**Hand-over after the customer visit: three-axis linear gantry robot**

The customer assembles small appliances and moves parts between fixtures by hand. They want a table-top gantry robot for each cell, and two other firms have asked for the same. Plan on 150 a year.

**What it must do**
- Travel 500 mm front to back, 500 mm across and 150 mm up and down.
- Carry 5 kg, centred up to 50 mm in front of the tool face.
- Reach 400 mm/s on the horizontal travels and 200 mm/s on the vertical.
- Give no more than 0.5 mm when the tool is pushed front to back with 100 N at the far end of its cross travel.
- Let fixtures 80 mm high pass under everything except the tool.

**What it must fit**
- The existing guard is 1,100 mm wide, 1,000 mm deep and 650 mm high inside, and moving parts must stay within it.
- It bolts to a flat steel table, which they will drill to our drawing.
- Their tools hang from four M5 screws, 93 mm across by 62 mm high. Each tool needs one lead and one air hose, both 4 mm thick.
- The supply is 230 V single phase, with 1,000 W of motors at most. Drives and controller stand in a separate cabinet, and all cables must unplug at the robot.

**Use**
- Two shifts, indoors and dry, with some cardboard dust.
- Greasing must not mean taking an axis apart.
- An emergency stop brakes first and then cuts power (category 1, IEC 60204-1). The load must not drop when power fails.
- Two people lift it onto the table, so 50 kg at most.

**Cost**
We need to build it for about €6,000, motors included and cabinet excluded.

**Design reasoning**

**Which sides to drive**

The payload is small. The hard requirement is the 100 N push at the far end of the cross travel. I call front to back X, across Y and vertical Z. X lies on the table at the left, Y is a beam across it, and Z hangs on the front of the beam.

Driving both ends of the beam would deal with the push directly. But X and Y each want a 400 W motor and Z 200 W, which already makes 1,000 W. A second X motor makes 1,400 W, and it adds a screw and a drive to the cost. A beam with no far support is cheaper, but 14 kg of carriage and payload at 645 mm puts about 90 N m on X. On rails 77 mm apart that is 1,150 N up on one and down on the other, changing with every Y move. I choose one driven X module and a plain rail with one block under the beam's far end. That rail carries weight but slides freely along X, so the push still has to be held at the driven side.

**Drives**

A toothed belt pulling the slider directly would be fast and cheap. With a 20 mm pulley radius, though, 1.27 N m gives 64 N, less than the push, so it would need a gearbox. A ball screw needs none. At the motor's 3,000 rpm a 5 mm lead gives only 250 mm/s, so X and Y get 16 mm screws of 10 mm lead, good for 500 mm/s. Thrust is 2π × 1.27 / 0.010 × 0.85 = 678 N. Accelerating 35 kg, a safe figure for all that X moves, at 4 m/s² takes 140 N and the push another 100 N, which leaves over 400 N for friction and rotating parts.

Whirling needs a look. With a 12.8 mm root and 736 mm between bearings, the permissible speed, four fifths of the critical one, is 15.1 × 10⁷ × 12.8 / 736² = 3,570 rpm. The motor's full 3,000 rpm stays below that.

Each screw is held axially at the motor end by a pair of angular-contact bearings, clamped by a retainer. The other end floats in a single bearing, so the screw can grow.

An in-line X motor, with coupling, mount and motor, would put its end 961 mm behind the front of the base. The carriage sweeps 54 mm ahead of that front, so the total is 1,015 mm and the guard has 1,000. I fold the X and Y motors back beside their modules, with a 1:1 belt at 112.5 mm centres. The motor slides 4 mm each way in slots to tension it.

**A load that may not drop**

A ball screw runs backwards under load, so Z needs a brake. Behind a belt the brake would hold only as long as the belt did. Height allows an in-line motor, so the brake sits on the screw's own line, through a clamped coupling. Six kilograms on a 5 mm lead ask 59 × 5 / 2π = 47 N mm, under a tenth of the motor's 640 N mm. Thrust is 723 N.

The 93 mm tool pattern sets Z's width at 102 mm. Z has two 12 mm rails with one block each. The payload's centre lies about 100 mm ahead of them, which is 5 N m, or a couple of about 77 N over each block's 32 mm of steel. On Y, payload and Z unit together make about 18 N m, or 230 N a rail, shared by two blocks. Blocks of these sizes carry several kilonewtons.

**One section for two axes**

Y could be a smaller module than X. It would then need its own slider, seats, motor plate and belt cover, so for the cost aim both share one 135 mm section. The bases are extruded in 6063-T6. X and Y use 231 m a year, which carries a die. Milling one X base from solid would start with 14 kg of bar. The extrusion brings side slots, walls and a sensor channel with it, and the underside, rail beds and datum shoulders are then milled.

Each module has a rigid extruded cover whose edges run in grooves in the slider. The slider's ears come up outside the cover through open slots in the sides. Blocks and nuts have wipers of their own.

**The twist at the saddle**

The beam must stand above X, and there the push becomes 100 N × 645 mm = 65 N m about the vertical. A flat 12 mm bracket, 144 mm wide, has a torsion constant of 144 × 12³ / 3 = 83,000 mm⁴. Over the 52 mm neck below the beam it twists 1.6 mrad, and the tool moves 1.0 mm. That fails before anything else bends.

So I close a box behind the bracket with two gussets and a back plate, all 12 mm thick. Between wall middles it measures 74 × 52 mm, and its constant is 4 × (74 × 52)² × 12 / 252 = 2.8 million mm⁴. Over its full 112 mm height that costs 0.06 mm. A 16 mm rib closes the top and runs on behind the bracket's arm, which would otherwise bend as a 12 mm plate.

These plates are milled 6061-T6. In steel the bracket alone would weigh 4.9 kg instead of 1.7, and two people have to lift the whole. The beam swings about one dowel in the X slider to be squared, by about 2 mrad each way, and four screws lock it.

**Cables and stops**

Two chains carry the cables, one beside X and one behind the beam, each with two free 4 mm lanes for the tool's lead and hose. The robot's own cables end at nine panel sockets on the X tray, with their wiring under a hood. Those nine alone would leave the tool's lead and hose nothing to unplug from, so the panel also has a tenth socket for the lead and a bulkhead fitting for the hose. At 27 mm apart the eleven would span 270 mm between the outer two, and the hood is 266 mm long inside. They stand 24 mm apart and span 240. Trays, hood and chain brackets are laser-cut and folded 5052. The belt covers and Z's shroud and lid are folded steel. None of these needs a tool of its own at 150 a year.

Each axis has two limit sensors and a home sensor under its cover. The limits trip 1.5 mm past the stroke, which leaves 26.5 mm on X, 17.5 on Y and 4.5 on Z before the polyurethane bumpers.

**Building and greasing**

Sensors, rails and blocks go on each base first, then screw, slider and bearing seats as one group. The nut floats 0.25 mm each way in the slider until the screw has centred it at the fixed seat. Then come motor and cover. X and the support rail go on the table, the stand on X's slider, Y on the stand, then the leg and Z. The support rail is tightened once the leg stands on it, while X is run along it. Chains and cables finish the job.

For greasing, X's cover slides out forward once the end plate is off. Y's is lifted at the motor end and drawn out over the belt housing. Z's lifts off after the tool.

**Check against the brief**

- Travel: met, 500, 500 and 150 mm, with 556, 538 and 162 between bumpers.
- Payload of 5 kg, 50 mm ahead: met by the sums above.
- Speed: met, 500 and 250 mm/s.
- 0.5 mm under 100 N: to be tested. I estimate 0.22 mm for the frame, and guides and screwed joints will add to it. Their share has to be worked out before release.
- 80 mm fixtures: met between X and the support rail, where Z's lower end, the lowest part, stands 91 mm above the table. Beside the rail the leg comes lower, to 30 mm, and the striker under its foot to 2 mm, and that stays open until the customer says whether fixtures can keep clear of them. The price is that the tool face's centre comes no lower than 166 mm in its stroke, so tools must reach down.
- Guard: met, 991 mm wide, 923 deep with the carriage on its front bumper and rear cables included, and 579 high. That leaves about 90 mm ahead of the tool face for tool and load.
- Table and tool pattern: met, with ten M6 and thirteen M5 holes for the table and four M5 at 93 by 62 mm for the tool. The drilling drawing is still to be made.
- Tool's lead and hose: met. Both chains have lanes for them, and the panel has the tenth socket and the hose fitting. They come with the tool and are laid in the lanes when it is fitted, with a loop left free for Z's stroke.
- Unplugging: met, at nine sockets for the robot's own cables and a tenth for the tool's lead.
- 230 V, 1,000 W: met, with nothing spare.
- 50 kg: about 37 kg by estimate, to be weighed.
- Two shifts: to be tested. The guides run at a small part of their ratings, but belts, chains and cables need a running test.
- Dust: to be tested. The covers keep off what falls on X and Z, but their side slots are open, and the support rail has no cover, only wipers on its block. Y lies on its side with one slot facing up, and needs a shield over it that isn't in the model yet.
- Greasing: met for the three modules, with covers off and the axes left together. The covers of X and Y come out endways, so the guard must open in front and on the left, which we have to ask the customer. The support block has no grease nipple, so its rail must be oiled by hand, and whether that is enough is to be tested.
- Stop: to be tested. The drives are to brake first, and the torque is cut after 0.2 s. I expect Z to need 3.5 of its 4.5 mm from full speed, which is tight. If it needs more, Z's speed must come down towards the 200 mm/s asked.
- Load held without power: not shown yet. The brake must hold 47 N mm, but the parts list gives no holding torque. The motor's data must supply it, and the sink before the brake grips is to be measured.
- €6,000: not costed, and the parts list must be priced before release. One driven side, shared X and Y parts and folded sheet serve it.

One more thing to watch on the first robot is Z's sensor cable, which passes only about 6 mm behind the Y chain.

design.py (build123d, millimetres) builds the pieces and their assembly, and ends with product, the parts list, where each made piece names the folder of its shop programs. Its other words: bodies: what moves as one, the first standing still; joins: how the copies of a body hold; joints: a tree, each at 0 in the pose drawn; stops: copies that meet at the end of a range; loops: pins that close a linkage; couples: gears, screws, belts and cables; cables: drawn only; order: each copy with the way it comes from, and how far; show: about six seconds of the product at work; stands: false if it is held, hung or bolted down; mounted: what a wall, door or bench holds; carries: the load of its use; yearly: how many are made in a year; spec: the ratings, loads, sizes and flows of such a product; drives: what moves each axis; tools: tool points with their payload. Part 1 of 3:

FILE: design.py
"""Three-axis ball-screw gantry: X 500, Y 500 and Z 150 mm of stroke, 5 kg on the Z slider."""

import math
from collections import defaultdict, namedtuple
from functools import cache
from types import SimpleNamespace as Sizes

from build123d import *


# ---------------------------------------------------------------- standards

UP, DOWN, RIGHT, LEFT, BACK, FRONT = (0, 0, 1), (0, 0, -1), (1, 0, 0), (-1, 0, 0), (0, 1, 0), (0, -1, 0)
PITCH = {3: 0.5, 4: 0.7, 5: 0.8, 6: 1}
CLEARANCE = {3: 3.4, 4: 4.5, 5: 5.5, 6: 6.6}  # ISO 273, medium
COUNTERBORE = {3: 6, 4: 8, 5: 9.5, 6: 11}
CAP_HEAD = {3: (5.5, 2.5), 4: (7, 3), 5: (8.5, 4), 6: (10, 5)}  # ISO 4762: head, key
BUTTON_HEAD = {3: (5.7, 1.65, 2), 4: (7.6, 2.2, 2.5), 5: (9.5, 2.75, 3)}  # ISO 7380: head, height, key
LEAD_IN = 0.5  # chamfer on seats and spigots
SLIP = 0.04  # off a spigot's diameter
BRUSHED = 0.3  # broken edge of long covers and trays
DOWEL_MOUTH = 0.3  # chamfer on dowel holes and slots
DOWEL_FLOAT, DOWEL_PLAY = 1, 0.02  # a dowel's room in its slot: each way along it, and across it (F8)

# A row of like holes: they start at the points and run the given way. A slot's points are the centres of its two ends.
Holes = namedtuple("Holes", "name kind size way points depth sink through")


def tapped(name, size, depth, way, points, through=False):
    return Holes(name, "tapped", size, way, points, depth, 0, through)


def reamed(name, size, depth, way, points, through=False):
    return Holes(name, "reamed", size, way, points, depth, 0, through)


def dowel_pair(name, size, depth, way, points, through=False):
    """A reamed hole for the first dowel; for the second a slot that points at it, sets the angle and leaves their distance free."""
    first, second = map(Vector, points)
    ends = [tuple(second + (second - first).normalized() * along) for along in both(DOWEL_FLOAT)]
    return reamed(name, size, depth, way, points[:1], through), Holes(name, "slot", size + DOWEL_PLAY, way, ends, depth, 0, through)


def clear(name, size, depth, way, points, sink=0):
    return Holes(name, "clear", size, way, points, depth, sink, True)


def plain(name, size, depth, way, points):
    return Holes(name, "plain", size, way, points, depth, 0, True)


def pilot(holes):
    """Diameter and full depth of the drill that makes these holes."""
    if holes.kind == "tapped":
        return holes.size - PITCH[holes.size], holes.depth + (0 if holes.through else 3 * PITCH[holes.size])
    if holes.kind == "reamed":
        return holes.size - 0.2, holes.depth + (0 if holes.through else 1)
    return CLEARANCE[holes.size] if holes.kind == "clear" else holes.size, holes.depth


def both(size, about=0):
    return about - size, about + size


def mirrored(half):
    """A symmetric outline from its right half."""
    return [*half, *[(-a, *rest) for a, *rest in half[::-1]]]


def rectangle(a0, a1, b0, b1, r=0):
    return [(a0, b0, r), (a1, b0, r), (a1, b1, r), (a0, b1, r)]


def inset(line, distance):
    """The same open line, moved to its left."""
    normals = [(Vector(b) - Vector(a)).normalized().rotate(Axis.Z, 90) for a, b in zip(line, line[1:])]
    pairs = zip([normals[0], *normals], [*normals, normals[-1]])
    return [tuple(Vector(p) + (m + n) * (distance / (1 + m.dot(n))))[:2] for p, (m, n) in zip(line, pairs)]


# ---------------------------------------------------------------- modules
# In a module, x runs from the motor end of the base along the stroke, y across, z up from the underside.

AXIS_H = 38  # ball screw and motor above the underside
FLOOR = 4.5  # of the base's sensor channel
SEAT_PLAY = 0.1  # a bearing seat between the base's datum shoulders, a side
RETAINER, RETAINER_T, RETAINER_SPIGOT, RETAINER_SCREWS = 38, 5, 2.7, 14
RETAINER_GAP = 0.7  # under its flange, so that the screws' force goes through the outer rings
PAIR_SUNK = RETAINER_SPIGOT - RETAINER_GAP
NUT_FIT = 0.02  # off the ball nut's body, g6
NUT_FLOAT = 0.5  # its bore in the slider is this much wider, so that the screw centres it
OIL_ANGLE, ELBOW = 22.5, 7  # oil hole below the middle of the nut's flange, and the body of its nipple
LOCKNUT_L = 8
FLAG_AT, FLAG_L, FLAG_SCREWS = 20, 30, [(-5, 8.5), (5, 8.5)]  # under the slider; it covers a limit right up to the bumper
KEEL_Z, KEEL_EDGE = 20, 0.3  # underside of both sliders, and its lead-in
HOME_OFFSET, SENSOR_PLUG, SENSOR_SCREWS = 50, 12, [(x, 11.5) for x in both(5.5)]  # the screws lie beside the ball screw
TRIP = 1.5  # the limits switch this far past the stroke, which leaves 26.5 (X), 17.5 (Y) and 4.5 (Z) to stop in
TIE = Sizes(seat=4, tab=2, screw=7.5, band=3.6, pitch=120)  # cable tie on its mount

# Size 135, for X and Y
WIDE = Sizes(
    half=67.5, wall_h=49, slot_z=13, cover_top=75, cover_t=2.2, cover_half=56, cover_screws=27,
    channel=19, ledge=12, bed=18, shoulder=2.5, rail_y=38.5, sensor_y=0,
    rail=Sizes(w=15, h=12.5, length=680, pitch=60, holes=12, screw=4, sink=5.3, head=7.5),  # EGR15U rail
    block=Sizes(w=34, h=24, gap=4.5, length=56.8, steel=39.8, at=both(33, 8), holes=(13, 13), screw=4, depth=6),  # EGH15CA
    nut=Sizes(d=28, length=57, flange=48, flats=40, flange_t=10, circle=38, screw=5),  # SFU1610, DIN 69051 form B
    screw=Sizes(d=16, lead=10, journal=12, tail=10, drive=10, tip=-31, spacer=13, square=19),
    fixed=(12, 28, 8), floating=(10, 26, 8),  # bearings 7001 and 6000
    seat_at=0, seat_l=30, support_l=30, seat_y=38.5, seat_screws=(7, 23), seat_dowel=15, seat_grip=40,
    bumper=Sizes(d=16, h=7, stud=4, y=31.5, z=52),
    slider=Sizes(length=150, half=69, ear=58, top=78, wing=51, holes=(62.5, 63.5), screw=6,
                 body=55.5, keel=20.5, deck=61, ribs=(39, 44), rib_top=66, recess=20, grip=11),
)
# Size 102, for Z
SLIM = Sizes(
    half=51, wall_h=39, slot_z=15, cover_top=62, cover_t=2, cover_half=41, cover_screws=19.5,
    channel=13, ledge=9, bed=9, shoulder=1.5, rail_y=27.5, sensor_y=-2,
    rail=Sizes(w=12, h=8, length=220, pitch=25, holes=9, screw=3, sink=4.5, head=6),  # MGN12 rail
    block=Sizes(w=27, h=13, gap=3, length=45.4, steel=32.4, at=(0,), holes=(10, 10), screw=3, depth=3.5),  # MGN12H
    nut=Sizes(d=24, length=31, flange=40, flats=30, flange_t=10, circle=32, screw=4),  # SFS1205
    screw=Sizes(d=12, lead=5, journal=10, tail=8, drive=8, tip=8, spacer=8, square=16),
    fixed=(10, 26, 8), floating=(8, 22, 7),  # bearings 7000 and 608
    seat_at=37, seat_l=24, support_l=12, seat_y=26, seat_screws=(7,), seat_dowel=18, seat_grip=41.5,
    bumper=Sizes(d=12, h=4, stud=3, y=26, z=47),
    slider=Sizes(length=83, half=51, ear=42, top=64, wing=43, holes=(31, 46.5), screw=5,
                 body=41.5, keel=13.5, deck=51, ribs=(0, 33), rib_top=57.5, recess=15, grip=22),
)
for size in (WIDE, SLIM):
    size.datum = size.rail_y + size.rail.w / 2
    size.block_top = size.bed + size.block.h
    size.keel = (size.block.w / 2 - size.rail_y, size.slider.keel)  # its first side is the datum for the blocks of the master rail
    size.tie_y = 5.5 - size.channel
    size.seat_top = size.cover_top - size.cover_t
    size.nut_face = size.slider.recess - size.slider.length / 2
    size.nut_bore = size.nut.d + NUT_FLOAT
    size.nut_screws = [(y, z) for y in both(size.nut.circle / 8 ** 0.5) for z in both(size.nut.circle / 8 ** 0.5)]
    size.block_screws = [(at + x, y + dy) for at in size.block.at for x in both(size.block.holes[0])
                         for y in both(size.rail_y) for dy in both(size.block.holes[1])]
# The bearing pair goes in from the slider's side on X and Y; on Z from above, so that the load hangs on the shoulder.
WIDE.mouth, WIDE.into, WIDE.pair_at = WIDE.seat_l, LEFT, WIDE.seat_l - PAIR_SUNK - 2 * WIDE.fixed[2]
SLIM.mouth, SLIM.into, SLIM.pair_at = 0, RIGHT, SLIM.seat_at + PAIR_SUNK
SHOULDER = 2.5  # under an outer ring
TAIL_SUNK, TAIL_FLOAT = 2, 1  # floating bearing below its seat's face, and its room to float
SUPPORT_SCREWS = 10  # from the support seat's inner face
COVER_ENDS = (8, 7)  # cover screws from the motor end and from the far end
COVER_GAP = 0.5  # at each end, so that a cover can be tilted and drawn out for greasing
WIDE.roof = [(WIDE.cover_half, 66), (41, WIDE.cover_top)]
SLIM.roof = [(SLIM.cover_half, 56.5), (31, SLIM.cover_top)]
WIDE.cover = [(40.5, WIDE.seat_top, 3), (54, 64.8, 1), (54, 63, 0.5), (WIDE.cover_half, 63, 0.5), (*WIDE.roof[0], 3), (*WIDE.roof[1], 5),
              (32.5, WIDE.cover_top), (32, WIDE.cover_top - 0.5), (22.5, WIDE.cover_top - 0.5), (22, WIDE.cover_top)]
SLIM.cover = [(30.5, SLIM.seat_top, 3), (39, 55.3, 1), (39, 53, 0.5), (SLIM.cover_half, 53, 0.5), (*SLIM.roof[0], 3), (*SLIM.roof[1], 5),
              (24.8, SLIM.cover_top), (24, SLIM.cover_top - 0.4), (23.2, SLIM.cover_top)]
WIDE.cover_face, SLIM.cover_face = WIDE.cover_top - 0.5, SLIM.cover_top
WIDE_PORTS = mirrored([(63, 43), (61.5, 22)])  # screws into the ends of the bases
LEG_PORTS = WIDE_PORTS + mirrored([(49, 6)])
END_PLATE_PORTS = mirrored([WIDE_PORTS[0], (WIDE.rail_y, 13.5)])
SLIM_PORTS = mirrored([(46.8, 32), (44, 5)])
BOLT_ROW, Z_BOLT_ROW = 25, 18  # mounting holes from the middle of the bases
TABLE_BOLTS = range(90, 780, 150)  # M6 into the user's table

# ---------------------------------------------------------------- layout

END_PLATE_T, PLATE_T, BRACKET_T, ADAPTER_T = 2, 10, 12, 20
SADDLE_Y, BEAM_X, BEAM_Y, BEAM_Z, CARRIAGE_X, COLUMN_Z, TOOL_Z = 412, 14, 420, 208, 405, 429, 274.5
COLUMN_Y = BEAM_Y - WIDE.slider.top - ADAPTER_T
X = Sizes(name="X", size=WIDE, length=780, on="base", moves="beam", stroke=500, way=BACK, speed=500, torque=1.27, lead_hole=45)
Y = Sizes(name="Y", size=WIDE, length=762, on="beam", moves="carriage", stroke=500, way=RIGHT, speed=500, torque=1.27, lead_hole=84)
Z = Sizes(name="Z", size=SLIM, length=326, on="carriage", moves="tool slide", stroke=150, way=UP, speed=250, torque=0.64, lead_hole=72)
X.frame = Plane((0, END_PLATE_T + X.length, 0), FRONT, UP)
Y.frame = Plane((BEAM_X, BEAM_Y, BEAM_Z), RIGHT, FRONT)
Z.frame = Plane((CARRIAGE_X, COLUMN_Y, COLUMN_Z), DOWN, FRONT)
X.slider_at, Y.slider_at, Z.slider_at = END_PLATE_T + X.length - SADDLE_Y, CARRIAGE_X - BEAM_X, COLUMN_Z - TOOL_Z
for axis in (X, Y, Z):
    axis.support_at = axis.length - axis.size.support_l
    axis.middle = (axis.size.seat_at + axis.size.seat_l + axis.support_at) / 2
    axis.rail_at = axis.middle + sum(axis.size.block.at) / 2  # the blocks stand clear of the ball nut's flange
    to_bumper = axis.support_at - axis.middle - axis.size.bumper.h - axis.size.slider.length / 2  # 28, 19 and 6 more than half the stroke
    axis.range = sorted((end - axis.slider_at) * axis.frame.x_dir.dot(Vector(axis.way)) for end in both(to_bumper, axis.middle))
    near, far = both(axis.stroke / 2 + FLAG_L / 2 + TRIP, axis.middle + FLAG_AT)
    axis.sensors = (near, near + HOME_OFFSET, far)
    axis.ties = [Plane((x, axis.size.tie_y, FLOOR), RIGHT, UP) for x in range(int(near) + 2 * HOME_OFFSET, int(far) - HOME_OFFSET, TIE.pitch)]
LEAD_HOLE, GROMMET_HOLE, GROMMET_Z = 16, 10, 32  # ways out for the sensor leads
WALL_RECESS, WALL_T = 0.6, 4.4  # the sunk band in the wide base's sides
LEAD_WAY, LEAD_WAY_Z = rectangle(*both(9, X.lead_hole), -51.5, -8, 7), 5  # X's leads cross the rail bed in it, below all that moves
LEAD_WAY_TIE = Plane((X.lead_hole, -34, LEAD_WAY_Z), BACK, UP)

# Servo motors: 60 mm flange, spigot 50, holes on a circle of 70, shaft 14 x 30 with a DIN 6885 key
MOTOR = Sizes(square=60, flange_t=7.5, body=97, length=118, spigot=50, spigot_l=3, register=3.5, shaft=14, shaft_l=30, bolts=70 / 8 ** 0.5,
              sockets=(80, 108), socket_top=39, plug_top=48)
MOTOR_BOLTS = [(y, z) for y in both(MOTOR.bolts) for z in both(MOTOR.bolts)]
# Belt stage, HTD 315-3M-15 on two pulleys of 30 teeth
BELT = Sizes(pitch=3, teeth=105, width=15, line=0.38, back=1.2, tooth=1.15)
PULLEY = Sizes(teeth=30, length=19, flange=34, flange_t=1.5, at=-31)
PULLEY.radius = PULLEY.teeth * BELT.pitch / math.tau - BELT.line
MOTOR_OFFSET = (BELT.teeth - PULLEY.teeth) * BELT.pitch / 2
KEY_L, KEY_AT, KEYS = 14, -21, {10: (3, 1.8), 14: (5, 3)}  # DIN 6885: width and depth in the shaft
TENSION = 4  # the motor slides this far each way
MOTOR_PLATE = Sizes(y=(-68.2, 157), z=(2.5, 74), hole=28)
COVER_PLAY = 0.6  # for bending and paint
THIN, THICK, STOUT = 1.2, 2, 4  # sheet of covers, of trays and lid, and of chain brackets; bend radius one thickness
BELT_COVER = Sizes(depth=36, y=(MOTOR_PLATE.y[0] - COVER_PLAY - THIN, MOTOR_PLATE.y[1] + THIN),
                   z=(MOTOR_PLATE.z[0] - COVER_PLAY - THIN, MOTOR_PLATE.z[1] + THIN), screws=(-12, 100), corner_gap=0.3, relief=0.6)
BELT_COVER.across = [(0, BELT_COVER.z[1]), (-BELT_COVER.depth, BELT_COVER.z[1]), (-BELT_COVER.depth, BELT_COVER.z[0]), (0, BELT_COVER.z[0])]
BELT_COVER.along = [(0, BELT_COVER.y[1]), (-BELT_COVER.depth, BELT_COVER.y[1]), (-BELT_COVER.depth, BELT_COVER.y[0]), (0, BELT_COVER.y[0])]
FLAG_LINE = [(13, 0), (-THIN / 2, 0), (-THIN / 2, -8.5)]
END_PLATE = mirrored([(WIDE.half, 0, 2), (WIDE.half, 8.5, 1), (60.5, 8.5, 1), (60.5, 17.5, 1), (WIDE.half, 17.5, 1), (WIDE.half, WIDE.wall_h, 1),
                      (WIDE.cover_half, WIDE.wall_h, 3), (*WIDE.roof[0], 3), (*WIDE.roof[1], 5)])

# Top and bottom of Z
MOUNT_T, MOUNT_NOSE, MOUNT_BORE = 24, 12, 36
COUPLING = Sizes(d=32, length=35, at=-14, hub=11, screw_y=11)
CAP_T = 12
END_CAP = mirrored([(SLIM.half, 0, 1), (SLIM.half, 11.5, 0.5), (46.5, 11.5, 3), (46.5, 18.5, 3), (SLIM.half, 18.5, 0.5), (SLIM.half, SLIM.wall_h, 2),
                    (SLIM.cover_half, SLIM.wall_h, 3), (*SLIM.roof[0], 3), (*SLIM.roof[1], 5)])
SHROUD = Sizes(length=150, half=52.5, depth=76, screw_x=-5.5, screw_y=22, screw_z=22)
SHROUD.line = mirrored([(SHROUD.half, 0), (SHROUD.half, 60), (32, SHROUD.depth)])
MOUNT = mirrored([(SHROUD.half - THIN, 0, 2), (SHROUD.half - THIN, 58, 2), (30, SHROUD.depth - THIN, 2)])  # clear of the shroud's slants
LID = inset([(y, z or -THICK) for y, z in SHROUD.line], THIN + COVER_PLAY)
LID_LINE = [(-SHROUD.length, LID[2][1]), (-SHROUD.length, -THICK), (0, -THICK)]
LID_SCREWS = [(-MOUNT_T / 2, y) for y in both(34)]
LID_WINDOW = rectangle(-142, -91, -14, 14, 2)  # for the motor's sockets

# Frame plates
SADDLE_W = 144
SADDLE_TOP = WIDE.slider.top + PLATE_T
SADDLE = rectangle(*both(SADDLE_W / 2), *both(WIDE.slider.length / 2), 2)
BRACKET_ARM = 260  # behind the beam
BEAM_RISE = BEAM_Z - SADDLE_TOP
BRACKET = [(-SADDLE_W / 2, 0), (SADDLE_W / 2, 0), (SADDLE_W / 2, BEAM_RISE - WIDE.half, 22), (BRACKET_ARM, BEAM_RISE - WIDE.half, 10),
           (BRACKET_ARM, BEAM_RISE + WIDE.half, 10), (-SADDLE_W / 2, BEAM_RISE + WIDE.half, 10)]
BRACKET_FEET, BRACKET_DOWELS, BEAM_BOLTS, BEAM_DOWEL = (-52, 0, 52), both(64), range(40, 233, 64), 136
# Bracket, gussets and back plate close a box against yaw; the rib is its lid, and carries on behind the bracket's arm
GUSSET_X, GUSSET_SCREWS, GUSSET_W = 37, (21, 60, 92), 40
BOX_HALF, BOX_Y, BACK_SCREWS = GUSSET_X + BRACKET_T / 2, BEAM_Y + BRACKET_T, both(18)
RIB = Sizes(t=16, deep=68, end=BRACKET_ARM - 10, screws=(-20, 20, 66, 130, 185, 240), key_hole=12)
BOX_H = BEAM_RISE - RIB.t / 2
GUSSET, BACK_PLATE = rectangle(0, GUSSET_W, 0, BOX_H), rectangle(*both(BOX_HALF + 2), 0, BOX_H)
BOX_SCREWS = [*[(x, GUSSET_W / 2) for x in both(GUSSET_X)], *[(x, GUSSET_W + BRACKET_T / 2) for x in BACK_SCREWS]]
LEAD_PASS = LEAD_HOLE + 6
RIB.notch = both(LEAD_PASS / 2, BEAM_X + Y.lead_hole)
RIB.outline = [(-BOX_HALF, 0), (RIB.notch[0], 0), (RIB.notch[0], 21, 7), (RIB.notch[1], 21, 7), (RIB.notch[1], 0), (RIB.end, 0), (RIB.end, 22, 5),
               (RIB.notch[1], RIB.deep, 10), (-BOX_HALF, RIB.deep, 5)]
RIB.at = Vector(0, BOX_Y, SADDLE_TOP + BOX_H)
ADAPTER_H, ADAPTER_PAD = 188, 70  # the pad's width
ADAPTER = rectangle(*both(WIDE.slider.length / 2), *both(ADAPTER_H / 2), 10)
ADAPTER_RELIEF, RELIEF_T = rectangle(-90, -26, *both(50), 10), 2  # lets the Y cover rise over the belt housing
COLUMN_BOLTS = [(x, y) for x in both(Z_BOLT_ROW) for y in (-75, 0, 75)]
COLUMN_DOWELS = [(-Z_BOLT_ROW, -38), (Z_BOLT_ROW, 38)]
EAR_SCREWS = [(x, y) for x in both(WIDE.slider.holes[0]) for y in both(WIDE.slider.holes[1])]
EAR_DOWELS = [(0, y) for y in both(WIDE.slider.holes[1])]

# Undriven side
SUPPORT = Sizes(rail=Sizes(w=20, h=15.5, length=710, pitch=50, holes=13, screw=5, sink=8.5, head=9.5),
                block=Sizes(w=60, h=30, gap=4, length=72, steel=64, holes=(27, 20), screw=5, depth=12), y=362)
FOOT_W, FOOT_T, LEG_W, LEG_TOP, LEG_MID, LEG_SCREWS = 60, 12, 90, 73, 43, (-37, 0, 37)
FOOT_X, FOOT_Y = BEAM_X + Y.length - FOOT_W / 2, BEAM_Y - LEG_MID
FOOT = [(-FOOT_W / 2, -LEG_W / 2, 2), (FOOT_W / 2, -LEG_W / 2), (FOOT_W / 2, LEG_W / 2), (-FOOT_W / 2, LEG_W / 2, 2)]
LEG_SOLE = SUPPORT.block.h - BEAM_Z
LEG = [(LEG_SOLE, LEG_MID - LEG_W / 2), (LEG_TOP, LEG_MID - LEG_W / 2, 2), (LEG_TOP, 60, 2), (7, LEG_MID + LEG_W / 2, 2), (LEG_SOLE, LEG_MID + LEG_W / 2)]
STOP_PLATE = mirrored([(25, 0.5, 1), (25, 16.5, 2), (16, 26.5, 2)])
STOP = Sizes(t=5, y=18, z=7, reach=36, neck=10, head=13, head_l=22, core=10, screws=[(y, 5.5) for y in both(4.5)])
# Behind the block; it meets the rear stops as the X slider meets its bumpers, as the block itself does in front
STRIKER = Sizes(y=FOOT_Y + SUPPORT.block.length / 2, bridge=6, screws=both(4.5))
STRIKER.t = SUPPORT.y + SUPPORT.rail.length / 2 - STOP.reach - STRIKER.y - X.range[1]
STRIKER.outline = mirrored([(11.5, -STRIKER.bridge, 2), (11.5, -28, 2), (25, -28, 2), (25, 0, 2)])

# Cable chains; each lies in the xz plane of its frame, which starts at the fixed pivot
CHAIN = Sizes(pitch=37, high=37, inside=25, side=9.5, leaf=4.6, play=0.2, bend=45, pin=8, cap=14, cap_t=1.2, end=50, floor=4, stud_x=37,
              clamp=(21, 29), clamp_groove=1.5)
X_CHAIN = Sizes(axis=X, wide=57, links=16, reach=74, rise=105.5, frame=Plane((-117, 453, THICK + CHAIN.high / 2), FRONT, UP))
Y_CHAIN = Sizes(axis=Y, wide=38, links=25, reach=366, rise=100, frame=Plane((18, 463, 289), RIGHT, UP))
for chain in (X_CHAIN, Y_CHAIN):
    chain.stud_y = both(chain.wide / 2 - 9)
    chain.fixed_studs, chain.moving_studs = (
        [chain.frame.from_local_coords((x, y, z - CHAIN.high / 2)) for y in chain.stud_y]
        for x, z in ((-CHAIN.stud_x, 0), (chain.reach - CHAIN.stud_x, chain.rise)))

# Cables: diameter, and lane in the X and Y chains
POWER, ENCODER, BRAKE, TRUNK, EARTH, SPARE, LEAD, LEAD_PITCH, SIDES = 6.5, 6, 4, 4.5, 3.6, 4, 2.7, 2.9, (1, 0, -1)
Wire = namedtuple("Wire", "d X Y", defaults=[None])
X_POWER, X_ENCODER = Wire(POWER, -21), Wire(ENCODER, -9)
Y_ENCODER, Y_POWER, Y_SENSORS = Wire(ENCODER, -25), Wire(POWER, -18), Wire(TRUNK, 21)
Z_POWER, Z_BRAKE, Z_ENCODER, Z_SENSORS = Wire(POWER, -11, 14.5), Wire(BRAKE, -5, 8.5), Wire(ENCODER, 0.5, 3), Wire(TRUNK, 6.5, -3)
BOND = Wire(EARTH, 25.8, -16.8)
TOOL_LANES = [Wire(SPARE, 11.5, -8), Wire(SPARE, 16, -12.5)]  # kept free for the lead and the hose of the user's tool
Y_CHAIN.wires = [Z_POWER, Z_BRAKE, Z_ENCODER, Z_SENSORS, *TOOL_LANES, BOND]
X_CHAIN.wires = [Y_ENCODER, Y_POWER, Y_SENSORS, *Y_CHAIN.wires]
SPLITTER = Sizes(d=10, length=32, plug=26, nose=6)  # joins a module's three sensor leads, and takes the plug of its trunk cable

# Trays and chain brackets: "at" is the piece's place, "line" the outside of its section
X_TRAY = Sizes(at=Vector(-WIDE.half, 230, 0), length=615, panel_from=299, flange_to=545, notch=-6, screws=(40, 230, 480),
               line=[(-122.5, 42), (-122.5, 0), (0, 0), (0, 24)])
SOCKET = Sizes(d=16, hole=16.3, z=X_CHAIN.frame.origin.Z, length=22, at=[363 + 24 * k for k in range(10)])
HOSE = Sizes(d=12, hole=12.3, length=21, y=SOCKET.at[0] - 24)  # bulkhead fitting for the tool's air, ahead of the sockets
HOOD = Sizes(at=X_TRAY.at + (-118, 322, THICK), wide=112, length=270, high=40, foot=22, notch=(31, 30))  # over the sockets' wiring
HOOD.line = [(HOOD.length + HOOD.foot, THICK), (HOOD.length, THICK), (HOOD.length, HOOD.high), (0, HOOD.high), (0, THICK), (-HOOD.foot, THICK)]
HOOD.studs = [(18, y) for y in both(HOOD.length / 2 + 13, HOOD.length / 2)]
HOOD.lanes = X_CHAIN.frame.origin.X - HOOD.at.X
Y_TRAY = Sizes(at=Vector(-35, BEAM_Y + BRACKET_T, Y_CHAIN.fixed_studs[0].Z), length=665, line=[(60, 0), (0, 0), (0, -32)],
               on_bracket=(-10, 150), on_beam=(395, 575), screw_z=BEAM_Z + WIDE.rail_y)
X_DRIVER = Sizes(at=Vector(-SADDLE_W / 2, 356, X_CHAIN.moving_studs[0].Z), length=88, line=[(0, -32), (0, 0), (-84, 0)], screws=(12, 80))
Y_DRIVER = Sizes(at=Vector(CARRIAGE_X, COLUMN_Y, Y_CHAIN.moving_studs[0].Z - STOUT), line=[(0, 57), (0, 0), (168, 0)], screws=(20, 40),
                 plan=[(-SLIM.half, 0), (SLIM.half, 0), (SLIM.half, 10), (-22, 168, 5), (-74, 168, 5), (-74, 110, 5), (-SLIM.half, 10)])  # shelf
POST_D = 12  # between beam and tray

# Cable ties and earth points: each stands on its frame, with the cable along x
RISER_TIE = Plane((-BOX_HALF, 466, 171), DOWN, LEFT)
RISER_W = 60
MOTOR_TIES = [Plane((x, X.frame.origin.Y + BELT_COVER.depth, AXIS_H), RIGHT, BACK) for x in (0, 70, 140)]
SHELF = Plane(Y_DRIVER.at + (0, 10, 0), Vector(BACK).rotate(Axis.Z, 15), DOWN)
*SHELF_TIES, Z.connector = [Plane(SHELF.location * Pos(x, 0, 0)) for x in (22, 52, 92)]
Y.connector = Plane(RIB.at + (62, 15, RIB.t), LEFT, UP)
TRAY_EARTHS = [Plane((x, y, THICK), way, UP) for x, y, way in ((-110, 800, LEFT), (X_CHAIN.frame.origin.X + BOND.X, 612, FRONT), (-85, 634, BACK))]
BRACKET_EARTHS = [Plane((x, BOX_Y, z), way, BACK) for x, z, way in ((-62, 190, DOWN), (-62, 230, UP), (214, BEAM_Z - WIDE.rail_y, RIGHT))]
X.earth = Plane((WALL_RECESS - WIDE.half, 698, GROMMET_Z), FRONT, LEFT)
Y.earth = Plane((330, BEAM_Y, BEAM_Z - WIDE.rail_y), LEFT, BACK)
Z.earth = Plane((CARRIAGE_X - 30, COLUMN_Y, COLUMN_Z - 30), LEFT, BACK)


# ---------------------------------------------------------------- features


def sketch(corners, plane=Plane.XY):
    """A closed outline; a corner's third number is its radius."""
    with BuildSketch(plane) as outline:
        Polygon(*[corner[:2] for corner in corners], align=None)
        for radius in sorted({corner[2] for corner in corners if corner[2:] and corner[2]}):
            spots = [corner[:2] for corner in corners if corner[2:] == (radius,)]
            fillet([v for v in outline.vertices() if any(math.dist((v.X, v.Y), spot) < 1e-4 for spot in spots)], radius)
    return outline.sketch


def turns_left(line):
    return [(Vector(b) - Vector(a)).cross(Vector(c) - Vector(b)).Z > 0 for a, b, c in zip(line, line[1:], line[2:])]


def folded(line, t):
    """Section of a sheet that lies to the left of the line."""
    sides = [[side[0], *[(*p, 2 * t if left == outside else t) for p, left in zip(side[1:-1], turns_left(line))], side[-1]]
             for side, outside in ((line, True), (inset(line, t), False))]
    return sides[0] + sides[1][::-1]


def facing(point, way):
    return Plane(point, z_dir=way).location


def block(xs, ys, zs, mode=Mode.ADD):
    with Locations((min(xs), min(ys), min(zs))):
        Box(*(abs(b - a) for a, b in (xs, ys, zs)), align=Align.MIN, mode=mode)


def rod(d, length, way, points, mode=Mode.ADD):
    with Locations(*[facing(point, way) for point in points]):
        Cylinder(d / 2, length, align=(Align.CENTER, Align.CENTER, Align.MIN), mode=mode)


def hexagon(across, z0, z1, mode=Mode.ADD):
    with BuildSketch(Plane.XY.offset(z0)) as flats:
        RegularPolygon(across / 2, 6, major_radius=False)
    extrude(flats.sketch, z1 - z0, mode=mode)


def turned(profile, mode=Mode.ADD):
    """(radius, z) revolved about z."""
    revolve(sketch(profile, Plane.XZ), Axis.Z, mode=mode)


def shaft(profile, z=0, mode=Mode.ADD):
    """(x, radius) revolved about a line along x."""
    revolve(sketch(profile, Plane.XY.offset(z)), Axis((0, 0, z), RIGHT), mode=mode)


def seat_bore(d, depth, x, way):
    """A bore on the screw's axis, with its lead-in."""
    shaft([(x, 0), (x, d / 2 + LEAD_IN), (x + way[0] * LEAD_IN, d / 2), (x + way[0] * depth, d / 2), (x + way[0] * depth, 0)], AXIS_H, Mode.SUBTRACT)


def break_edges(sheet, longer_than):
    """Both sides of a folded sheet's cut outline."""
    def square(edge):
        a, b = (face.normal_at(edge @ 0.5) for face in sheet.faces() if edge in face.edges())
        return a.dot(b) < 0.5

    chamfer([edge for edge in sheet.edges() if round(edge.length, 2) > longer_than and square(edge)], BRUSHED)


def slot_outline(slot, stock=0):
    a, b = map(Vector, slot.points)
    with BuildSketch(Plane((a + b) / 2, b - a, slot.way)) as outline:
        SlotCenterToCenter((b - a).length, slot.size - 2 * stock)
    return outline.sketch


def drill(rows):
    for holes in rows:
        if holes.kind == "slot":
            extrude(slot_outline(holes), holes.depth, mode=Mode.SUBTRACT)
            extrude(slot_outline(holes, -DOWEL_MOUTH), DOWEL_MOUTH, taper=45, mode=Mode.SUBTRACT)
            continue
        d, depth = pilot(holes)
        r = holes.size / 2 if holes.kind in ("tapped", "reamed") else d / 2
        mouth = [(COUNTERBORE[holes.size] / 2, 0), (COUNTERBORE[holes.size] / 2, holes.sink), (r, holes.sink)] if holes.sink else [(r, 0)]
        if holes.kind == "reamed":
            mouth = [(r + DOWEL_MOUTH, 0), (r, DOWEL_MOUTH)]
        end = [(0, depth)] if holes.through else [(d / 2, holes.depth), (d / 2, depth), (0, depth + 0.3 * d)]
        with BuildPart(mode=Mode.PRIVATE) as cutter:
            turned([(0, 0), *mouth, (r, holes.depth), *end])
        with Locations(*[facing(point, holes.way) for point in holes.points]):
            add(cutter.part, mode=Mode.SUBTRACT)


def on_end(x, points):
    return [(x, y, z) for y, z in points]


def on_top(z, points):
    return [(x, y, z) for x, y in points]


def round_axis(x, points):
    return [(x, y, AXIS_H + z) for y, z in points]


def tie_screws(ties, origin=(0, 0, 0)):
    return [tuple(tie.origin + tie.x_dir * TIE.screw - Vector(origin)) for tie in ties]


# ---------------------------------------------------------------- bases and covers


def base_section(size, stock=0):
    """The extrusion, with stock left on underside, rail beds and datum shoulders."""
    half, top, slot, bed, datum, lip = size.half, size.wall_h, size.slot_z, size.bed + stock, size.datum - stock, size.bed + size.shoulder
    neck, room, skin, deep = (2.75, 4.2, 2, 6.8) if size is WIDE else (1.7, 3, 1.6, 4.4)  # T-slots for M5 and M3 square nuts
    outside = [(half - 1, -stock), (half - 1, 2.5), (half, 3.5), (half, slot - neck, 0.5), (half - skin, slot - neck), (half - skin, slot - room),
               (half - deep, slot - room, 0.5), (half - deep, slot + room, 0.5), (half - skin, slot + room), (half - skin, slot + neck), (half, slot + neck, 0.5)]
    if size is WIDE:
        wall = [(half, 24.5), (half - WALL_RECESS, 25), (half - WALL_RECESS, 39), (half, 39.5), (half, top, 1), (63.5, top, 1), (57.5, 46, 1), (57.5, 39, 1),
                (62.5, 37.5, 1), (62.5, 28, 1), (56.5, 27, 1), (56.5, size.ledge, 2), (49, size.ledge, 2), (49, lip, 0.5)]
        floor = [(30.5, bed), (30.5, size.ledge), (size.channel, size.ledge, 1)]
    else:
        wall = [(half, 23), (half - 0.5, 23.5), (half - 0.5, 35), (half, 35.5), (half, top, 2), (45, top, 1), (42.5, 37, 1),
                (42.5, size.ledge, 1), (36, size.ledge, 0.5), (36, lip, 0.5)]
        floor = [(size.channel, bed)]
    return mirrored([*outside, *wall, (datum, lip), (datum, bed), *floor, (size.channel, FLOOR, 1)])


def base_hollows(size):
    """Chambers in the feet of the wide extrusion."""
    hollow = [(53.5, 2.2, 1), (64.5, 2.2, 1), (64.5, 6.8, 1), (58.7, 6.8, 1), (58.7, 9.8, 1), (53.5, 9.8, 1)]
    return [[(side * y, *rest) for y, *rest in hollow][::side] for side in (-1, 1) if size is WIDE]


def rail_holes(rail):
    return [(k - (rail.holes - 1) / 2) * rail.pitch for k in range(rail.holes)]


def on_column(points):
    """Points of the adapter plate, in the Z module."""
    return [(COLUMN_Z - BEAM_Z - y, x) for x, y in points]


def base_holes(axis):
    size, thin = axis.size, axis is Z
    seat_screws = [size.seat_at + x for x in size.seat_screws] + ([] if thin else [axis.support_at + SUPPORT_SCREWS])
    rows = [
        tapped("rails", size.rail.screw, min(11, size.bed), DOWN, [(axis.rail_at + x, y, size.bed) for y in both(size.rail_y) for x in rail_holes(size.rail)], thin),
        tapped("seats", 5, min(12, size.bed), DOWN, [(x, y, size.bed) for x in seat_screws for y in both(size.seat_y)], thin),
        reamed("seat dowels", 4, 5, DOWN, [(size.seat_at + size.seat_dowel, y, size.bed) for y in both(size.seat_y)]),
        tapped("sensors", 3, FLOOR, DOWN, [(at + x, size.sensor_y + y, FLOOR) for at in axis.sensors for x, y in SENSOR_SCREWS], True),
        tapped("cable ties", 3, FLOOR, DOWN, tie_screws(axis.ties), True),
    ]
    earth = [tuple(axis.frame.to_local_coords(axis.earth.origin))]
    if axis is X:
        return rows + [
            clear("table bolts", 6, size.ledge, DOWN, [(x, y, size.ledge) for y in both(BOLT_ROW) for x in TABLE_BOLTS]),
            plain("grommet", GROMMET_HOLE, 12, BACK, [(axis.lead_hole, -size.half, GROMMET_Z)]),
            tapped("tie in the leads' way", 3, LEAD_WAY_Z, DOWN, tie_screws([LEAD_WAY_TIE]), True),
            tapped("earth", 5, WALL_T, BACK, earth, True),
            tapped("motor plate", 5, 12, RIGHT, on_end(0, WIDE_PORTS)),
            tapped("end plate", 4, 10, LEFT, on_end(axis.length, END_PLATE_PORTS))]
    rows.append(plain("sensor leads", LEAD_HOLE, FLOOR, DOWN, [(axis.lead_hole, 0, FLOOR)]))
    if axis is Y:
        return rows + [
            tapped("bracket", 6, size.ledge, UP, [(x, y, 0) for x in BEAM_BOLTS for y in both(BOLT_ROW)], True),
            reamed("bracket dowel", 6, 8, UP, [(BEAM_DOWEL, BOLT_ROW, 0)]),
            tapped("tray", 5, 13, UP, [(x - BEAM_X, size.rail_y, 0) for x in Y_TRAY.on_beam]),
            tapped("earth", 5, 13, UP, earth),
            tapped("motor plate", 5, 12, RIGHT, on_end(0, WIDE_PORTS)),
            tapped("leg", 5, 12, LEFT, on_end(axis.length, LEG_PORTS))]
    return rows + [
        tapped("adapter", 5, size.ledge, UP, on_top(0, on_column(COLUMN_BOLTS)), True),
        tapped("chain bracket", 5, size.ledge, UP, [(x, y, 0) for x in Y_DRIVER.screws for y in both(Z_BOLT_ROW)], True),
        tapped("earth", 5, size.ledge, UP, earth, True),
        *dowel_pair("adapter dowel", 4, 5.5, UP, on_top(0, on_column(COLUMN_DOWELS))),
        tapped("motor mount", 4, 13, RIGHT, on_end(0, SLIM_PORTS)),
        tapped("end cap", 3, 10, LEFT, on_end(axis.length, SLIM_PORTS))]


def make_base(axis):
    with BuildPart() as base:
        extrude(sketch(base_section(axis.size), Plane.YZ), axis.length)
        for hollow in base_hollows(axis.size):
            extrude(sketch(hollow, Plane.YZ), axis.length, mode=Mode.SUBTRACT)
        if axis is X:
            extrude(sketch(LEAD_WAY, Plane.XY.offset(LEAD_WAY_Z)), WIDE.bed, mode=Mode.SUBTRACT)
        drill(base_holes(axis))
    return base.part


def cover_holes(axis):
    size = axis.size
    return clear("cover screws", 3, size.cover_t, DOWN,
                 [(x, y, size.cover_face) for x in (COVER_ENDS[0], axis.length - COVER_ENDS[1]) for y in both(size.cover_screws)])


def make_cover(axis):
    with BuildPart() as cover:
        extrude(sketch(mirrored(axis.size.cover), Plane.YZ.offset(COVER_GAP)), axis.length - 2 * COVER_GAP)
        chamfer(cover.faces().filter_by(Axis.X).edges(), BRUSHED)
        drill([cover_holes(axis)])
    return cover.part


def make_end_plate():
    with BuildPart() as plate:
        extrude(sketch(END_PLATE, Plane.YZ), END_PLATE_T)
        drill([clear("screws", 4, END_PLATE_T, RIGHT, on_end(0, END_PLATE_PORTS))])
    return plate.part


# ---------------------------------------------------------------- sliders


def slider_section(size):
    """Keel between the blocks, two ears, and between them the deck; each edge of the cover runs between an ear and a rib."""
    s, (inner, outer) = size.slider, size.slider.ribs
    rib = [(outer, s.deck), (outer, s.rib_top), *([(inner, s.rib_top), (inner, s.deck)] if inner else [])]
    datum, free = size.keel
    keel = [(datum, size.block_top), (datum, KEEL_Z + KEEL_EDGE), (datum + KEEL_EDGE, KEEL_Z),
            (free - KEEL_EDGE, KEEL_Z), (free, KEEL_Z + KEEL_EDGE), (free, size.block_top)]
    return keel + mirrored([(s.body, size.block_top), (s.body, s.wing), (s.half, s.wing), (s.half, s.top), (s.ear, s.top), (s.ear, s.deck), *rib])


def flange_recess(size):
    """Room for the nut's flange, and on one side for its grease nipple."""
    half, low, top, step = size.nut.flange / 2 + 1, KEEL_Z - 10, AXIS_H + size.nut.flats / 2 + 1, AXIS_H - 1
    return [(half + ELBOW, low, 8), (half + ELBOW, step, 6.5), (half, step), (half, top, 8), (-half, top, 8), (-half, low, 8)]


def nut_room(size):
    return size.nut.length - size.nut.flange_t + 1


def slider_holes(size):
    s, seat = size.slider, size.block_top + size.slider.grip
    rows = [clear(name, size.block.screw, top - size.block_top, DOWN, [(x, y, top) for x, y in size.block_screws if (abs(y) > s.ribs[1]) == outer], top - seat)
            for name, top, outer in (("blocks, inner row", s.deck if s.ribs[0] else s.rib_top, False), ("blocks, outer row", s.deck, True))]
    if size is WIDE:
        rows.append(reamed("ear dowels", 6, 8, DOWN, on_top(s.top, EAR_DOWELS)))
    return rows + [
        tapped("ears", s.screw, 2 * s.screw + 2.5, DOWN, [(x, y, s.top) for x in both(s.holes[0]) for y in both(s.holes[1])]),
        plain("way for the screw", size.screw.d + 2, s.length - s.recess - nut_room(size), LEFT, [(s.length / 2, 0, AXIS_H)]),
        tapped("ball nut", size.nut.screw, 12, RIGHT, round_axis(size.nut_face, size.nut_screws)),
        tapped("flag", 3, 6, UP, [(FLAG_AT + x, size.sensor_y + y, KEEL_Z) for x, y in FLAG_SCREWS])]


def make_slider(size):
    with BuildPart() as slider:
        extrude(sketch(slider_section(size), Plane.YZ), size.slider.length / 2, both=True)
        extrude(sketch(flange_recess(size), Plane.YZ.offset(size.nut_face)), -size.slider.recess, mode=Mode.SUBTRACT)
        seat_bore(size.nut_bore, nut_room(size), size.nut_face, RIGHT)
        drill(slider_holes(size))
    return slider.part


FLAG_HOLES = [clear("screws", 3, THIN, DOWN, on_top(0, FLAG_SCREWS))]


def make_flag():
    with BuildPart() as flag:
        extrude(sketch(folded(FLAG_LINE, THIN), Plane.YZ), FLAG_L / 2, both=True)
        drill(FLAG_HOLES)
    return flag.part


# ---------------------------------------------------------------- bearing seats

RETAINER_HOLES = [(y, z) for y in both(RETAINER_SCREWS) for z in both(RETAINER_SCREWS)]
RETAINER_OUTLINE = rectangle(*both(RETAINER / 2), *both(RETAINER / 2), 4)


def seat_outline(size):
    half = size.datum - SEAT_PLAY
    return mirrored([(half, size.bed, 1), (half, size.seat_top, 12 if size is WIDE else 6)])


def bumper_holes(size, x, way):
    return tapped("bumpers", size.bumper.stud, 7.5, way, [(x, y, size.bumper.z) for y in both(size.bumper.y)])


def roof_holes(size, x):
    return tapped("cover", 3, 7.5, DOWN, [(x, y, size.seat_top) for y in both(size.cover_screws)])


def seat_bolts(size, places):
    high = size.seat_top - size.bed
    return clear("base screws", 5, high, DOWN, [(x, y, size.seat_top) for x in places for y in both(size.seat_y)], high - size.seat_grip)


def fixed_seat_holes(size):
    return [seat_bolts(size, size.seat_screws), bumper_holes(size, size.seat_l, LEFT),
            tapped("retainer", 4, 9, size.into, round_axis(size.mouth, RETAINER_HOLES)),
            *dowel_pair("dowel", 4, 6, UP, [(size.seat_dowel, y, size.bed) for y in both(size.seat_y)]),
            *([roof_holes(size, COVER_ENDS[0])] if size is WIDE else [])]


def make_fixed_seat(size):
    _, outside, width = size.fixed
    with BuildPart() as seat:
        extrude(sketch(seat_outline(size), Plane.YZ), size.seat_l)
        seat_bore(outside, PAIR_SUNK + 2 * width, size.mouth, size.into)  # H7
        rod(outside - 2 * SHOULDER, size.seat_l, RIGHT, [(0, 0, AXIS_H)], Mode.SUBTRACT)
        drill(fixed_seat_holes(size))
    return seat.part


SUPPORT_SEAT_HOLES = [seat_bolts(WIDE, [SUPPORT_SCREWS]), bumper_holes(WIDE, 0, RIGHT), roof_holes(WIDE, WIDE.support_l - COVER_ENDS[1])]


def make_support_seat():
    _, outside, width = WIDE.floating
    with BuildPart() as seat:
        extrude(sketch(seat_outline(WIDE), Plane.YZ), WIDE.support_l)
        seat_bore(outside, TAIL_SUNK + width + TAIL_FLOAT, 0, RIGHT)  # H7
        rod(outside - 2 * SHOULDER, WIDE.support_l, RIGHT, [(0, 0, AXIS_H)], Mode.SUBTRACT)
        drill(SUPPORT_SEAT_HOLES)
    return seat.part


RETAINER_BOLTS = clear("screws", 4, RETAINER_T, DOWN, on_top(0, RETAINER_HOLES))


def make_retainer(size):
    """Its spigot clamps the outer rings of the bearing pair."""
    with BuildPart() as retainer:
        extrude(sketch(RETAINER_OUTLINE), -RETAINER_T)
        rod(size.fixed[1] - SLIP, RETAINER_SPIGOT, UP, [(0, 0, 0)])
        chamfer(retainer.edges().group_by(Axis.Z)[-1], LEAD_IN)
        Hole(size.fixed[1] / 2 - SHOULDER)
        drill([RETAINER_BOLTS])
    return retainer.part


def spacer_sizes(size):
    """Bore, outside and length of the sleeve between locknut and inner rings."""
    return size.screw.journal + 0.1, size.screw.journal + 4.5, size.screw.spacer


POST = (CLEARANCE[5], POST_D, BRACKET_T)
SLEEVE_EDGE = 0.3


def make_sleeve(bore, outside, length):
    with BuildPart() as sleeve:
        rod(outside, length, UP, [(0, 0, 0)])
        Hole(bore / 2)
        chamfer(sleeve.edges().filter_by(GeomType.CIRCLE), SLEEVE_EDGE)
    return sleeve.part


# ---------------------------------------------------------------- belt housings of X and Y

MOTOR_PLATE_OUTLINE = rectangle(*MOTOR_PLATE.y, *MOTOR_PLATE.z, 2)
MOTOR_PLATE_SLOTS = [(MOTOR_OFFSET, AXIS_H, MOTOR.spigot + 0.2), *[(MOTOR_OFFSET + y, AXIS_H + z, CLEARANCE[5]) for y, z in MOTOR_BOLTS]]
MOTOR_PLATE_HOLES = [clear("base screws", 5, PLATE_T, LEFT, on_end(0, WIDE_PORTS)),
                     tapped("cover, side", 3, 8, DOWN, [(-PLATE_T / 2, y, MOTOR_PLATE.z[1]) for y in BELT_COVER.screws]),
                     tapped("cover, end", 3, 8, FRONT, [(-PLATE_T / 2, MOTOR_PLATE.y[1], AXIS_H)])]
BELT_COVER_HOLES = [clear(row.name, 3, THIN, row.way, [Vector(p) - Vector(row.way) * THIN for p in row.points]) for row in MOTOR_PLATE_HOLES[1:]]


def tension_slot(y, z, width):
    with BuildSketch(Plane.YZ) as slot:
        with Locations((y, z)):
            SlotCenterToCenter(2 * TENSION, width)
    return slot.sketch


def make_motor_plate():
    with BuildPart() as plate:
        extrude(sketch(MOTOR_PLATE_OUTLINE, Plane.YZ), -PLATE_T)
        for slot in MOTOR_PLATE_SLOTS:
            extrude(tension_slot(*slot), -PLATE_T, mode=Mode.SUBTRACT)
        rod(MOTOR_PLATE.hole, PLATE_T, LEFT, [(0, 0, AXIS_H)], Mode.SUBTRACT)
        drill(MOTOR_PLATE_HOLES)
    return plate.part


def make_belt_cover():
    """A folded tray; its long sides lap its ends."""
    (y0, y1), (z0, z1), bend, lap = BELT_COVER.y, BELT_COVER.z, 2 * THIN, THIN + BELT_COVER.corner_gap
    with BuildPart() as cover:
        extrude(sketch(folded(BELT_COVER.across, THIN), Plane.XZ.offset(bend - y1)), y1 - y0 - 2 * bend)
        extrude(sketch(folded(BELT_COVER.along, THIN), Plane.XY.offset(z0 + bend)), z1 - z0 - 2 * bend)
        for z in (z0, z1 - THIN):
            block((bend + BELT_COVER.relief - BELT_COVER.depth, 0), (y0, y1), (z, z + THIN))
        for y in (y0, y1 - THIN):
            block((bend + BELT_COVER.relief - BELT_COVER.depth, 0), (y, y + THIN), (z0 + lap, z1 - lap))
        break_edges(cover, longer_than=2 * bend)  # all but the corner reliefs
        drill(BELT_COVER_HOLES)
    return cover.part


# ---------------------------------------------------------------- ends of Z

SHROUD_SCREWS = [tapped("shroud, front", 3, 6, DOWN, [(SHROUD.screw_x, y, SHROUD.depth - THIN) for y in both(SHROUD.screw_y)]),
                 tapped("shroud, right", 3, 6, FRONT, [(SHROUD.screw_x, SHROUD.half - THIN, SHROUD.screw_z)]),
                 tapped("shroud, left", 3, 6, BACK, [(SHROUD.screw_x, THIN - SHROUD.half, SHROUD.screw_z)])]
SHROUD_HOLES = [clear(row.name, 3, THIN, row.way, [Vector(p) - Vector(row.way) * THIN for p in row.points]) for row in SHROUD_SCREWS]
MOUNT_HOLES = [clear("base screws", 4, MOUNT_T, RIGHT, on_end(-MOUNT_T, SLIM_PORTS)), tapped("motor", 5, 10.5, RIGHT, round_axis(-MOUNT_T, MOTOR_BOLTS)),
               tapped("lid", 3, 6, UP, on_top(0, LID_SCREWS)), roof_holes(SLIM, COVER_ENDS[0]), *SHROUD_SCREWS]


def make_motor_mount():
    """Its nose is piloted by the base's datum shoulders and carries the cover."""
    with BuildPart() as mount:
        extrude(sketch(MOUNT, Plane.YZ), -MOUNT_T)
        extrude(sketch(seat_outline(SLIM), Plane.YZ), MOUNT_NOSE)
        seat_bore(MOTOR.spigot, MOTOR.register, -MOUNT_T, RIGHT)  # H7
        rod(MOUNT_BORE, MOUNT_T + MOUNT_NOSE, RIGHT, [(-MOUNT_T, 0, AXIS_H)], Mode.SUBTRACT)
        drill(MOUNT_HOLES)
    return mount.part


CAP_RELIEF = 16  # depth of the room for the screw's end and its circlip
CAP_HOLES = [clear("base screws", 3, CAP_T, LEFT, on_end(CAP_T, SLIM_PORTS), 4), bumper_holes(SLIM, -SLIM.support_l, RIGHT), roof_holes(SLIM, -COVER_ENDS[1])]


def make_end_cap():
    """Closes Z from below; its nose is the seat of the floating bearing."""
    _, outside, width = SLIM.floating
    with BuildPart() as cap:
        extrude(sketch(END_CAP, Plane.YZ), CAP_T)
        extrude(sketch(seat_outline(SLIM), Plane.YZ), -SLIM.support_l)
        seat_bore(outside, TAIL_SUNK + width + TAIL_FLOAT, -SLIM.support_l, RIGHT)  # H7
        rod(outside - 2 * SHOULDER, CAP_RELIEF, RIGHT, [(-SLIM.support_l, 0, AXIS_H)], Mode.SUBTRACT)
        drill(CAP_HOLES)
    return cap.part

def make_shroud():
    with BuildPart() as shroud:
        extrude(sketch(folded(SHROUD.line, THIN), Plane.YZ), -SHROUD.length)
        drill(SHROUD_HOLES)
    return shroud.part


LID_HOLES = [clear("screws", 3, THICK, UP, on_top(-THICK, LID_SCREWS))]


def make_shroud_lid():
    """Back and top of the shroud in one."""
    with BuildPart() as lid:
        extrude(sketch(folded(LID_LINE, THICK), Plane.XZ), SHROUD.half, both=True)
        extrude(sketch(LID, Plane.YZ), -SHROUD.length, mode=Mode.INTERSECT)
        extrude(sketch(LID_WINDOW), -THICK, mode=Mode.SUBTRACT)
        drill(LID_HOLES)
    return lid.part


# ---------------------------------------------------------------- frame plates

SADDLE_HOLES = [
    clear("slider", 6, PLATE_T, DOWN, [(y, x, PLATE_T) for x, y in EAR_SCREWS], 6.5),
    clear("bracket and box", 6, PLATE_T, UP, [(x, BEAM_Y - SADDLE_Y + BRACKET_T / 2, 0) for x in BRACKET_FEET]
          + [(x, BOX_Y - SADDLE_Y + y, 0) for x, y in BOX_SCREWS], 6.5),
    tapped("chain bracket", 4, 10, RIGHT, [(-SADDLE_W / 2, X_DRIVER.at.Y + y - SADDLE_Y, PLATE_T / 2) for y in X_DRIVER.screws]),
    reamed("dowels", 6, PLATE_T, UP, [(y, x, 0) for x, y in EAR_DOWELS], True),
    *dowel_pair("bracket dowel", 6, PLATE_T, DOWN, [(x, BEAM_Y - SADDLE_Y + BRACKET_T / 2, PLATE_T) for x in BRACKET_DOWELS], True)]


def make_saddle():
    with BuildPart() as saddle:
        extrude(sketch(SADDLE), PLATE_T)
        drill(SADDLE_HOLES)
    return saddle.part


BRACKET_HOLES = [
    clear("gussets", 6, BRACKET_T, BACK, [(x, 0, z) for x in both(GUSSET_X) for z in GUSSET_SCREWS], 6.5),
    clear("beam", 6, BRACKET_T, FRONT, [(BEAM_X + x, BRACKET_T, z) for x in BEAM_BOLTS for z in both(BOLT_ROW, BEAM_RISE)], 7.5),
    reamed("beam dowel", 6, 7, BACK, [(BEAM_X + BEAM_DOWEL, 0, BEAM_RISE + BOLT_ROW)]),
    plain("sensor leads", LEAD_PASS, BRACKET_T, BACK, [(BEAM_X + Y.lead_hole, 0, BEAM_RISE)]),
    clear("rib", 6, BRACKET_T, BACK, [(x, 0, BEAM_RISE) for x in RIB.screws], 6.5),
    tapped("earth", 5, 7.2, FRONT, [tuple(earth.origin - (0, BEAM_Y, SADDLE_TOP)) for earth in BRACKET_EARTHS]),
    reamed("saddle dowels", 6, 7, UP, [(x, BRACKET_T / 2, 0) for x in BRACKET_DOWELS]),
    tapped("tray", 5, BRACKET_T, BACK, [(x, 0, Y_TRAY.screw_z - SADDLE_TOP) for x in Y_TRAY.on_bracket], True),
    tapped("saddle", 6, 14.5, UP, [(x, BRACKET_T / 2, 0) for x in BRACKET_FEET])]


def make_beam_bracket():
    with BuildPart() as bracket:
        extrude(sketch(BRACKET, Plane.XZ), -BRACKET_T)
        drill(BRACKET_HOLES)
    return bracket.part


GUSSET_HOLES = [tapped("bracket", 6, 12.5, BACK, [(0, 0, z) for z in GUSSET_SCREWS]), tapped("back plate", 6, 12.5, FRONT, [(0, GUSSET_W, z) for z in GUSSET_SCREWS]),
                tapped("saddle", 6, 14.5, UP, [(0, GUSSET_W / 2, 0)]), tapped("rib", 6, 14.5, DOWN, [(0, GUSSET_W / 2, BOX_H)]),
                tapped("cable tie", 3, 6, RIGHT, tie_screws([RISER_TIE], (-GUSSET_X, BOX_Y, SADDLE_TOP)))]


def make_gusset():
    with BuildPart() as gusset:
        extrude(sketch(GUSSET, Plane.YZ), BRACKET_T / 2, both=True)
        drill(GUSSET_HOLES)
    return gusset.part


BACK_PLATE_HOLES = [clear("gussets", 6, BRACKET_T, FRONT, [(x, BRACKET_T, z) for x in both(GUSSET_X) for z in GUSSET_SCREWS], 6.5),
                    tapped("saddle", 6, 14.5, UP, [(x, BRACKET_T / 2, 0) for x in BACK_SCREWS]),
                    tapped("rib", 6, 14.5, DOWN, [(x, BRACKET_T / 2, BOX_H) for x in BACK_SCREWS])]


def make_back_plate():
    with BuildPart() as plate:
        extrude(sketch(BACK_PLATE, Plane.XZ), -BRACKET_T)
        drill(BACK_PLATE_HOLES)
    return plate.part


RIB_HOLES = [clear("box", 6, RIB.t, DOWN, on_top(RIB.t, BOX_SCREWS), 8),
             plain("key for the saddle's screw", RIB.key_hole, RIB.t, DOWN, [(WIDE.slider.holes[1], SADDLE_Y + WIDE.slider.holes[0] - BOX_Y, RIB.t)]),
             tapped("cable tie", 3, 6, DOWN, tie_screws([Y.connector], RIB.at)),
             tapped("bracket", 6, 12.5, BACK, [(x, 0, RIB.t / 2) for x in RIB.screws])]


def make_rib():
    with BuildPart() as rib:
        extrude(sketch(RIB.outline), RIB.t)
        drill(RIB_HOLES)
    return rib.part


ADAPTER_HOLES = [
    clear("slider", 6, PLATE_T, DOWN, on_top(PLATE_T, EAR_SCREWS), 6.5),
    clear("Z base", 5, ADAPTER_T, UP, on_top(0, COLUMN_BOLTS), 8.5),
    *dowel_pair("slider dowel", 6, 8.5, UP, on_top(0, EAR_DOWELS)),
    reamed("Z base dowels", 4, 5, DOWN, on_top(ADAPTER_T, COLUMN_DOWELS))]


def make_adapter():
    with BuildPart() as adapter:
        extrude(sketch(ADAPTER), PLATE_T)
        block(both(ADAPTER_PAD / 2), both(ADAPTER_H / 2), (PLATE_T, ADAPTER_T))
        extrude(sketch(ADAPTER_RELIEF), RELIEF_T, mode=Mode.SUBTRACT)
        drill(ADAPTER_HOLES)
    return adapter.part


LEG_HOLES = [clear("beam", 5, PLATE_T, LEFT, on_end(PLATE_T, LEG_PORTS)),
             clear("foot", 4, PLATE_T, LEFT, [(PLATE_T, LEG_SOLE + FOOT_T / 2, LEG_MID + z) for z in LEG_SCREWS], 4.5)]


def make_leg():
    with BuildPart() as leg:
        extrude(sketch(LEG, Plane.YZ), PLATE_T)
        drill(LEG_HOLES)
    return leg.part


FOOT_HOLES = [clear("block", 5, FOOT_T, DOWN, [(x, y, FOOT_T) for x in both(SUPPORT.block.holes[1]) for y in both(SUPPORT.block.holes[0])], 5.5),
              tapped("leg", 4, 12, LEFT, [(FOOT_W / 2, y, FOOT_T / 2) for y in LEG_SCREWS]),
              tapped("striker", 4, 7.2, UP, [(x, STRIKER.y + STRIKER.t / 2 - FOOT_Y, 0) for x in STRIKER.screws])]


def make_foot():
    with BuildPart() as foot:
        extrude(sketch(FOOT), FOOT_T)
        drill(FOOT_HOLES)
    return foot.part


STRIKER_HOLES = [clear("foot", 4, STRIKER.bridge, DOWN, [(x, STRIKER.t / 2, 0) for x in STRIKER.screws])]


def make_striker():
    with BuildPart() as striker:
        extrude(sketch(STRIKER.outline, Plane.XZ), -STRIKER.t)
        drill(STRIKER_HOLES)
    return striker.part


STOP_HOLES = [clear("rail", 4, STOP.t, LEFT, on_end(STOP.t, STOP.screws)), tapped("stop bolts", 5, STOP.t, LEFT, [(STOP.t, y, STOP.z) for y in both(STOP.y)], True)]


def make_stop_plate():
    with BuildPart() as plate:
        extrude(sketch(STOP_PLATE, Plane.YZ), STOP.t)
        drill(STOP_HOLES)
    return plate.part


# ---------------------------------------------------------------- chain trays and brackets

X_TRAY.studs = [tuple(p - X_TRAY.at)[:2] for p in X_CHAIN.fixed_studs + [HOOD.at + p for p in HOOD.studs]]
Y_TRAY.studs = [tuple(p - Y_TRAY.at)[:2] for p in Y_CHAIN.fixed_studs]
X_DRIVER.studs = [tuple(p - X_DRIVER.at)[:2] for p in X_CHAIN.moving_studs]
Y_DRIVER.studs = [tuple(p - Y_DRIVER.at)[:2] for p in Y_CHAIN.moving_studs]
X_TRAY.holes = [clear("base", 5, THICK, RIGHT, [(-THICK, y, WIDE.slot_z) for y in X_TRAY.screws]), plain("studs", 5, THICK, UP, on_top(0, X_TRAY.studs)),
                plain("sockets", SOCKET.hole, THICK, RIGHT, [(X_TRAY.line[0][0], y, SOCKET.z) for y in SOCKET.at]),
                plain("earth studs", 5, THICK, DOWN, [tuple(earth.origin - X_TRAY.at) for earth in TRAY_EARTHS]),
                plain("hose fitting", HOSE.hole, THICK, RIGHT, [(X_TRAY.line[0][0], HOSE.y, SOCKET.z)])]
HOOD.holes = [clear("studs", 6, THICK, UP, on_top(0, HOOD.studs))]  # a size up, for the four bends between them
Y_TRAY.holes = [clear("beam", 5, THICK, FRONT, [(x - Y_TRAY.at.X, THICK, Y_TRAY.screw_z - Y_TRAY.at.Z) for x in Y_TRAY.on_bracket + Y_TRAY.on_beam]),
                plain("studs", 5, THICK, UP, on_top(-THICK, Y_TRAY.studs))]
X_DRIVER.holes = [clear("saddle", 4, STOUT, RIGHT, [(-STOUT, y, SADDLE_TOP - PLATE_T / 2 - X_DRIVER.at.Z) for y in X_DRIVER.screws]),
                  plain("studs", 5, STOUT, UP, on_top(-STOUT, X_DRIVER.studs))]
Y_DRIVER.holes = [clear("Z base", 5, STOUT, FRONT, [(x, STOUT, COLUMN_Z - down - Y_DRIVER.at.Z) for down in Y_DRIVER.screws for x in both(Z_BOLT_ROW)]),
                  plain("studs", 5, STOUT, UP, on_top(0, Y_DRIVER.studs)),
                  clear("earth", 5, STOUT, BACK, [tuple(Z.earth.origin - Y_DRIVER.at)]),
                  tapped("cable ties", 3, STOUT, UP, tie_screws([*SHELF_TIES, Z.connector], Y_DRIVER.at), True)]
X_TRAY.narrow = -90  # its edge ahead of the socket panel

# Corners of the blanks, as folded; a fourth number rounds the corner
BLUNT = 3
(PANEL_X, PANEL_TOP), (_, FLANGE_TOP) = X_TRAY.line[0], X_TRAY.line[-1]
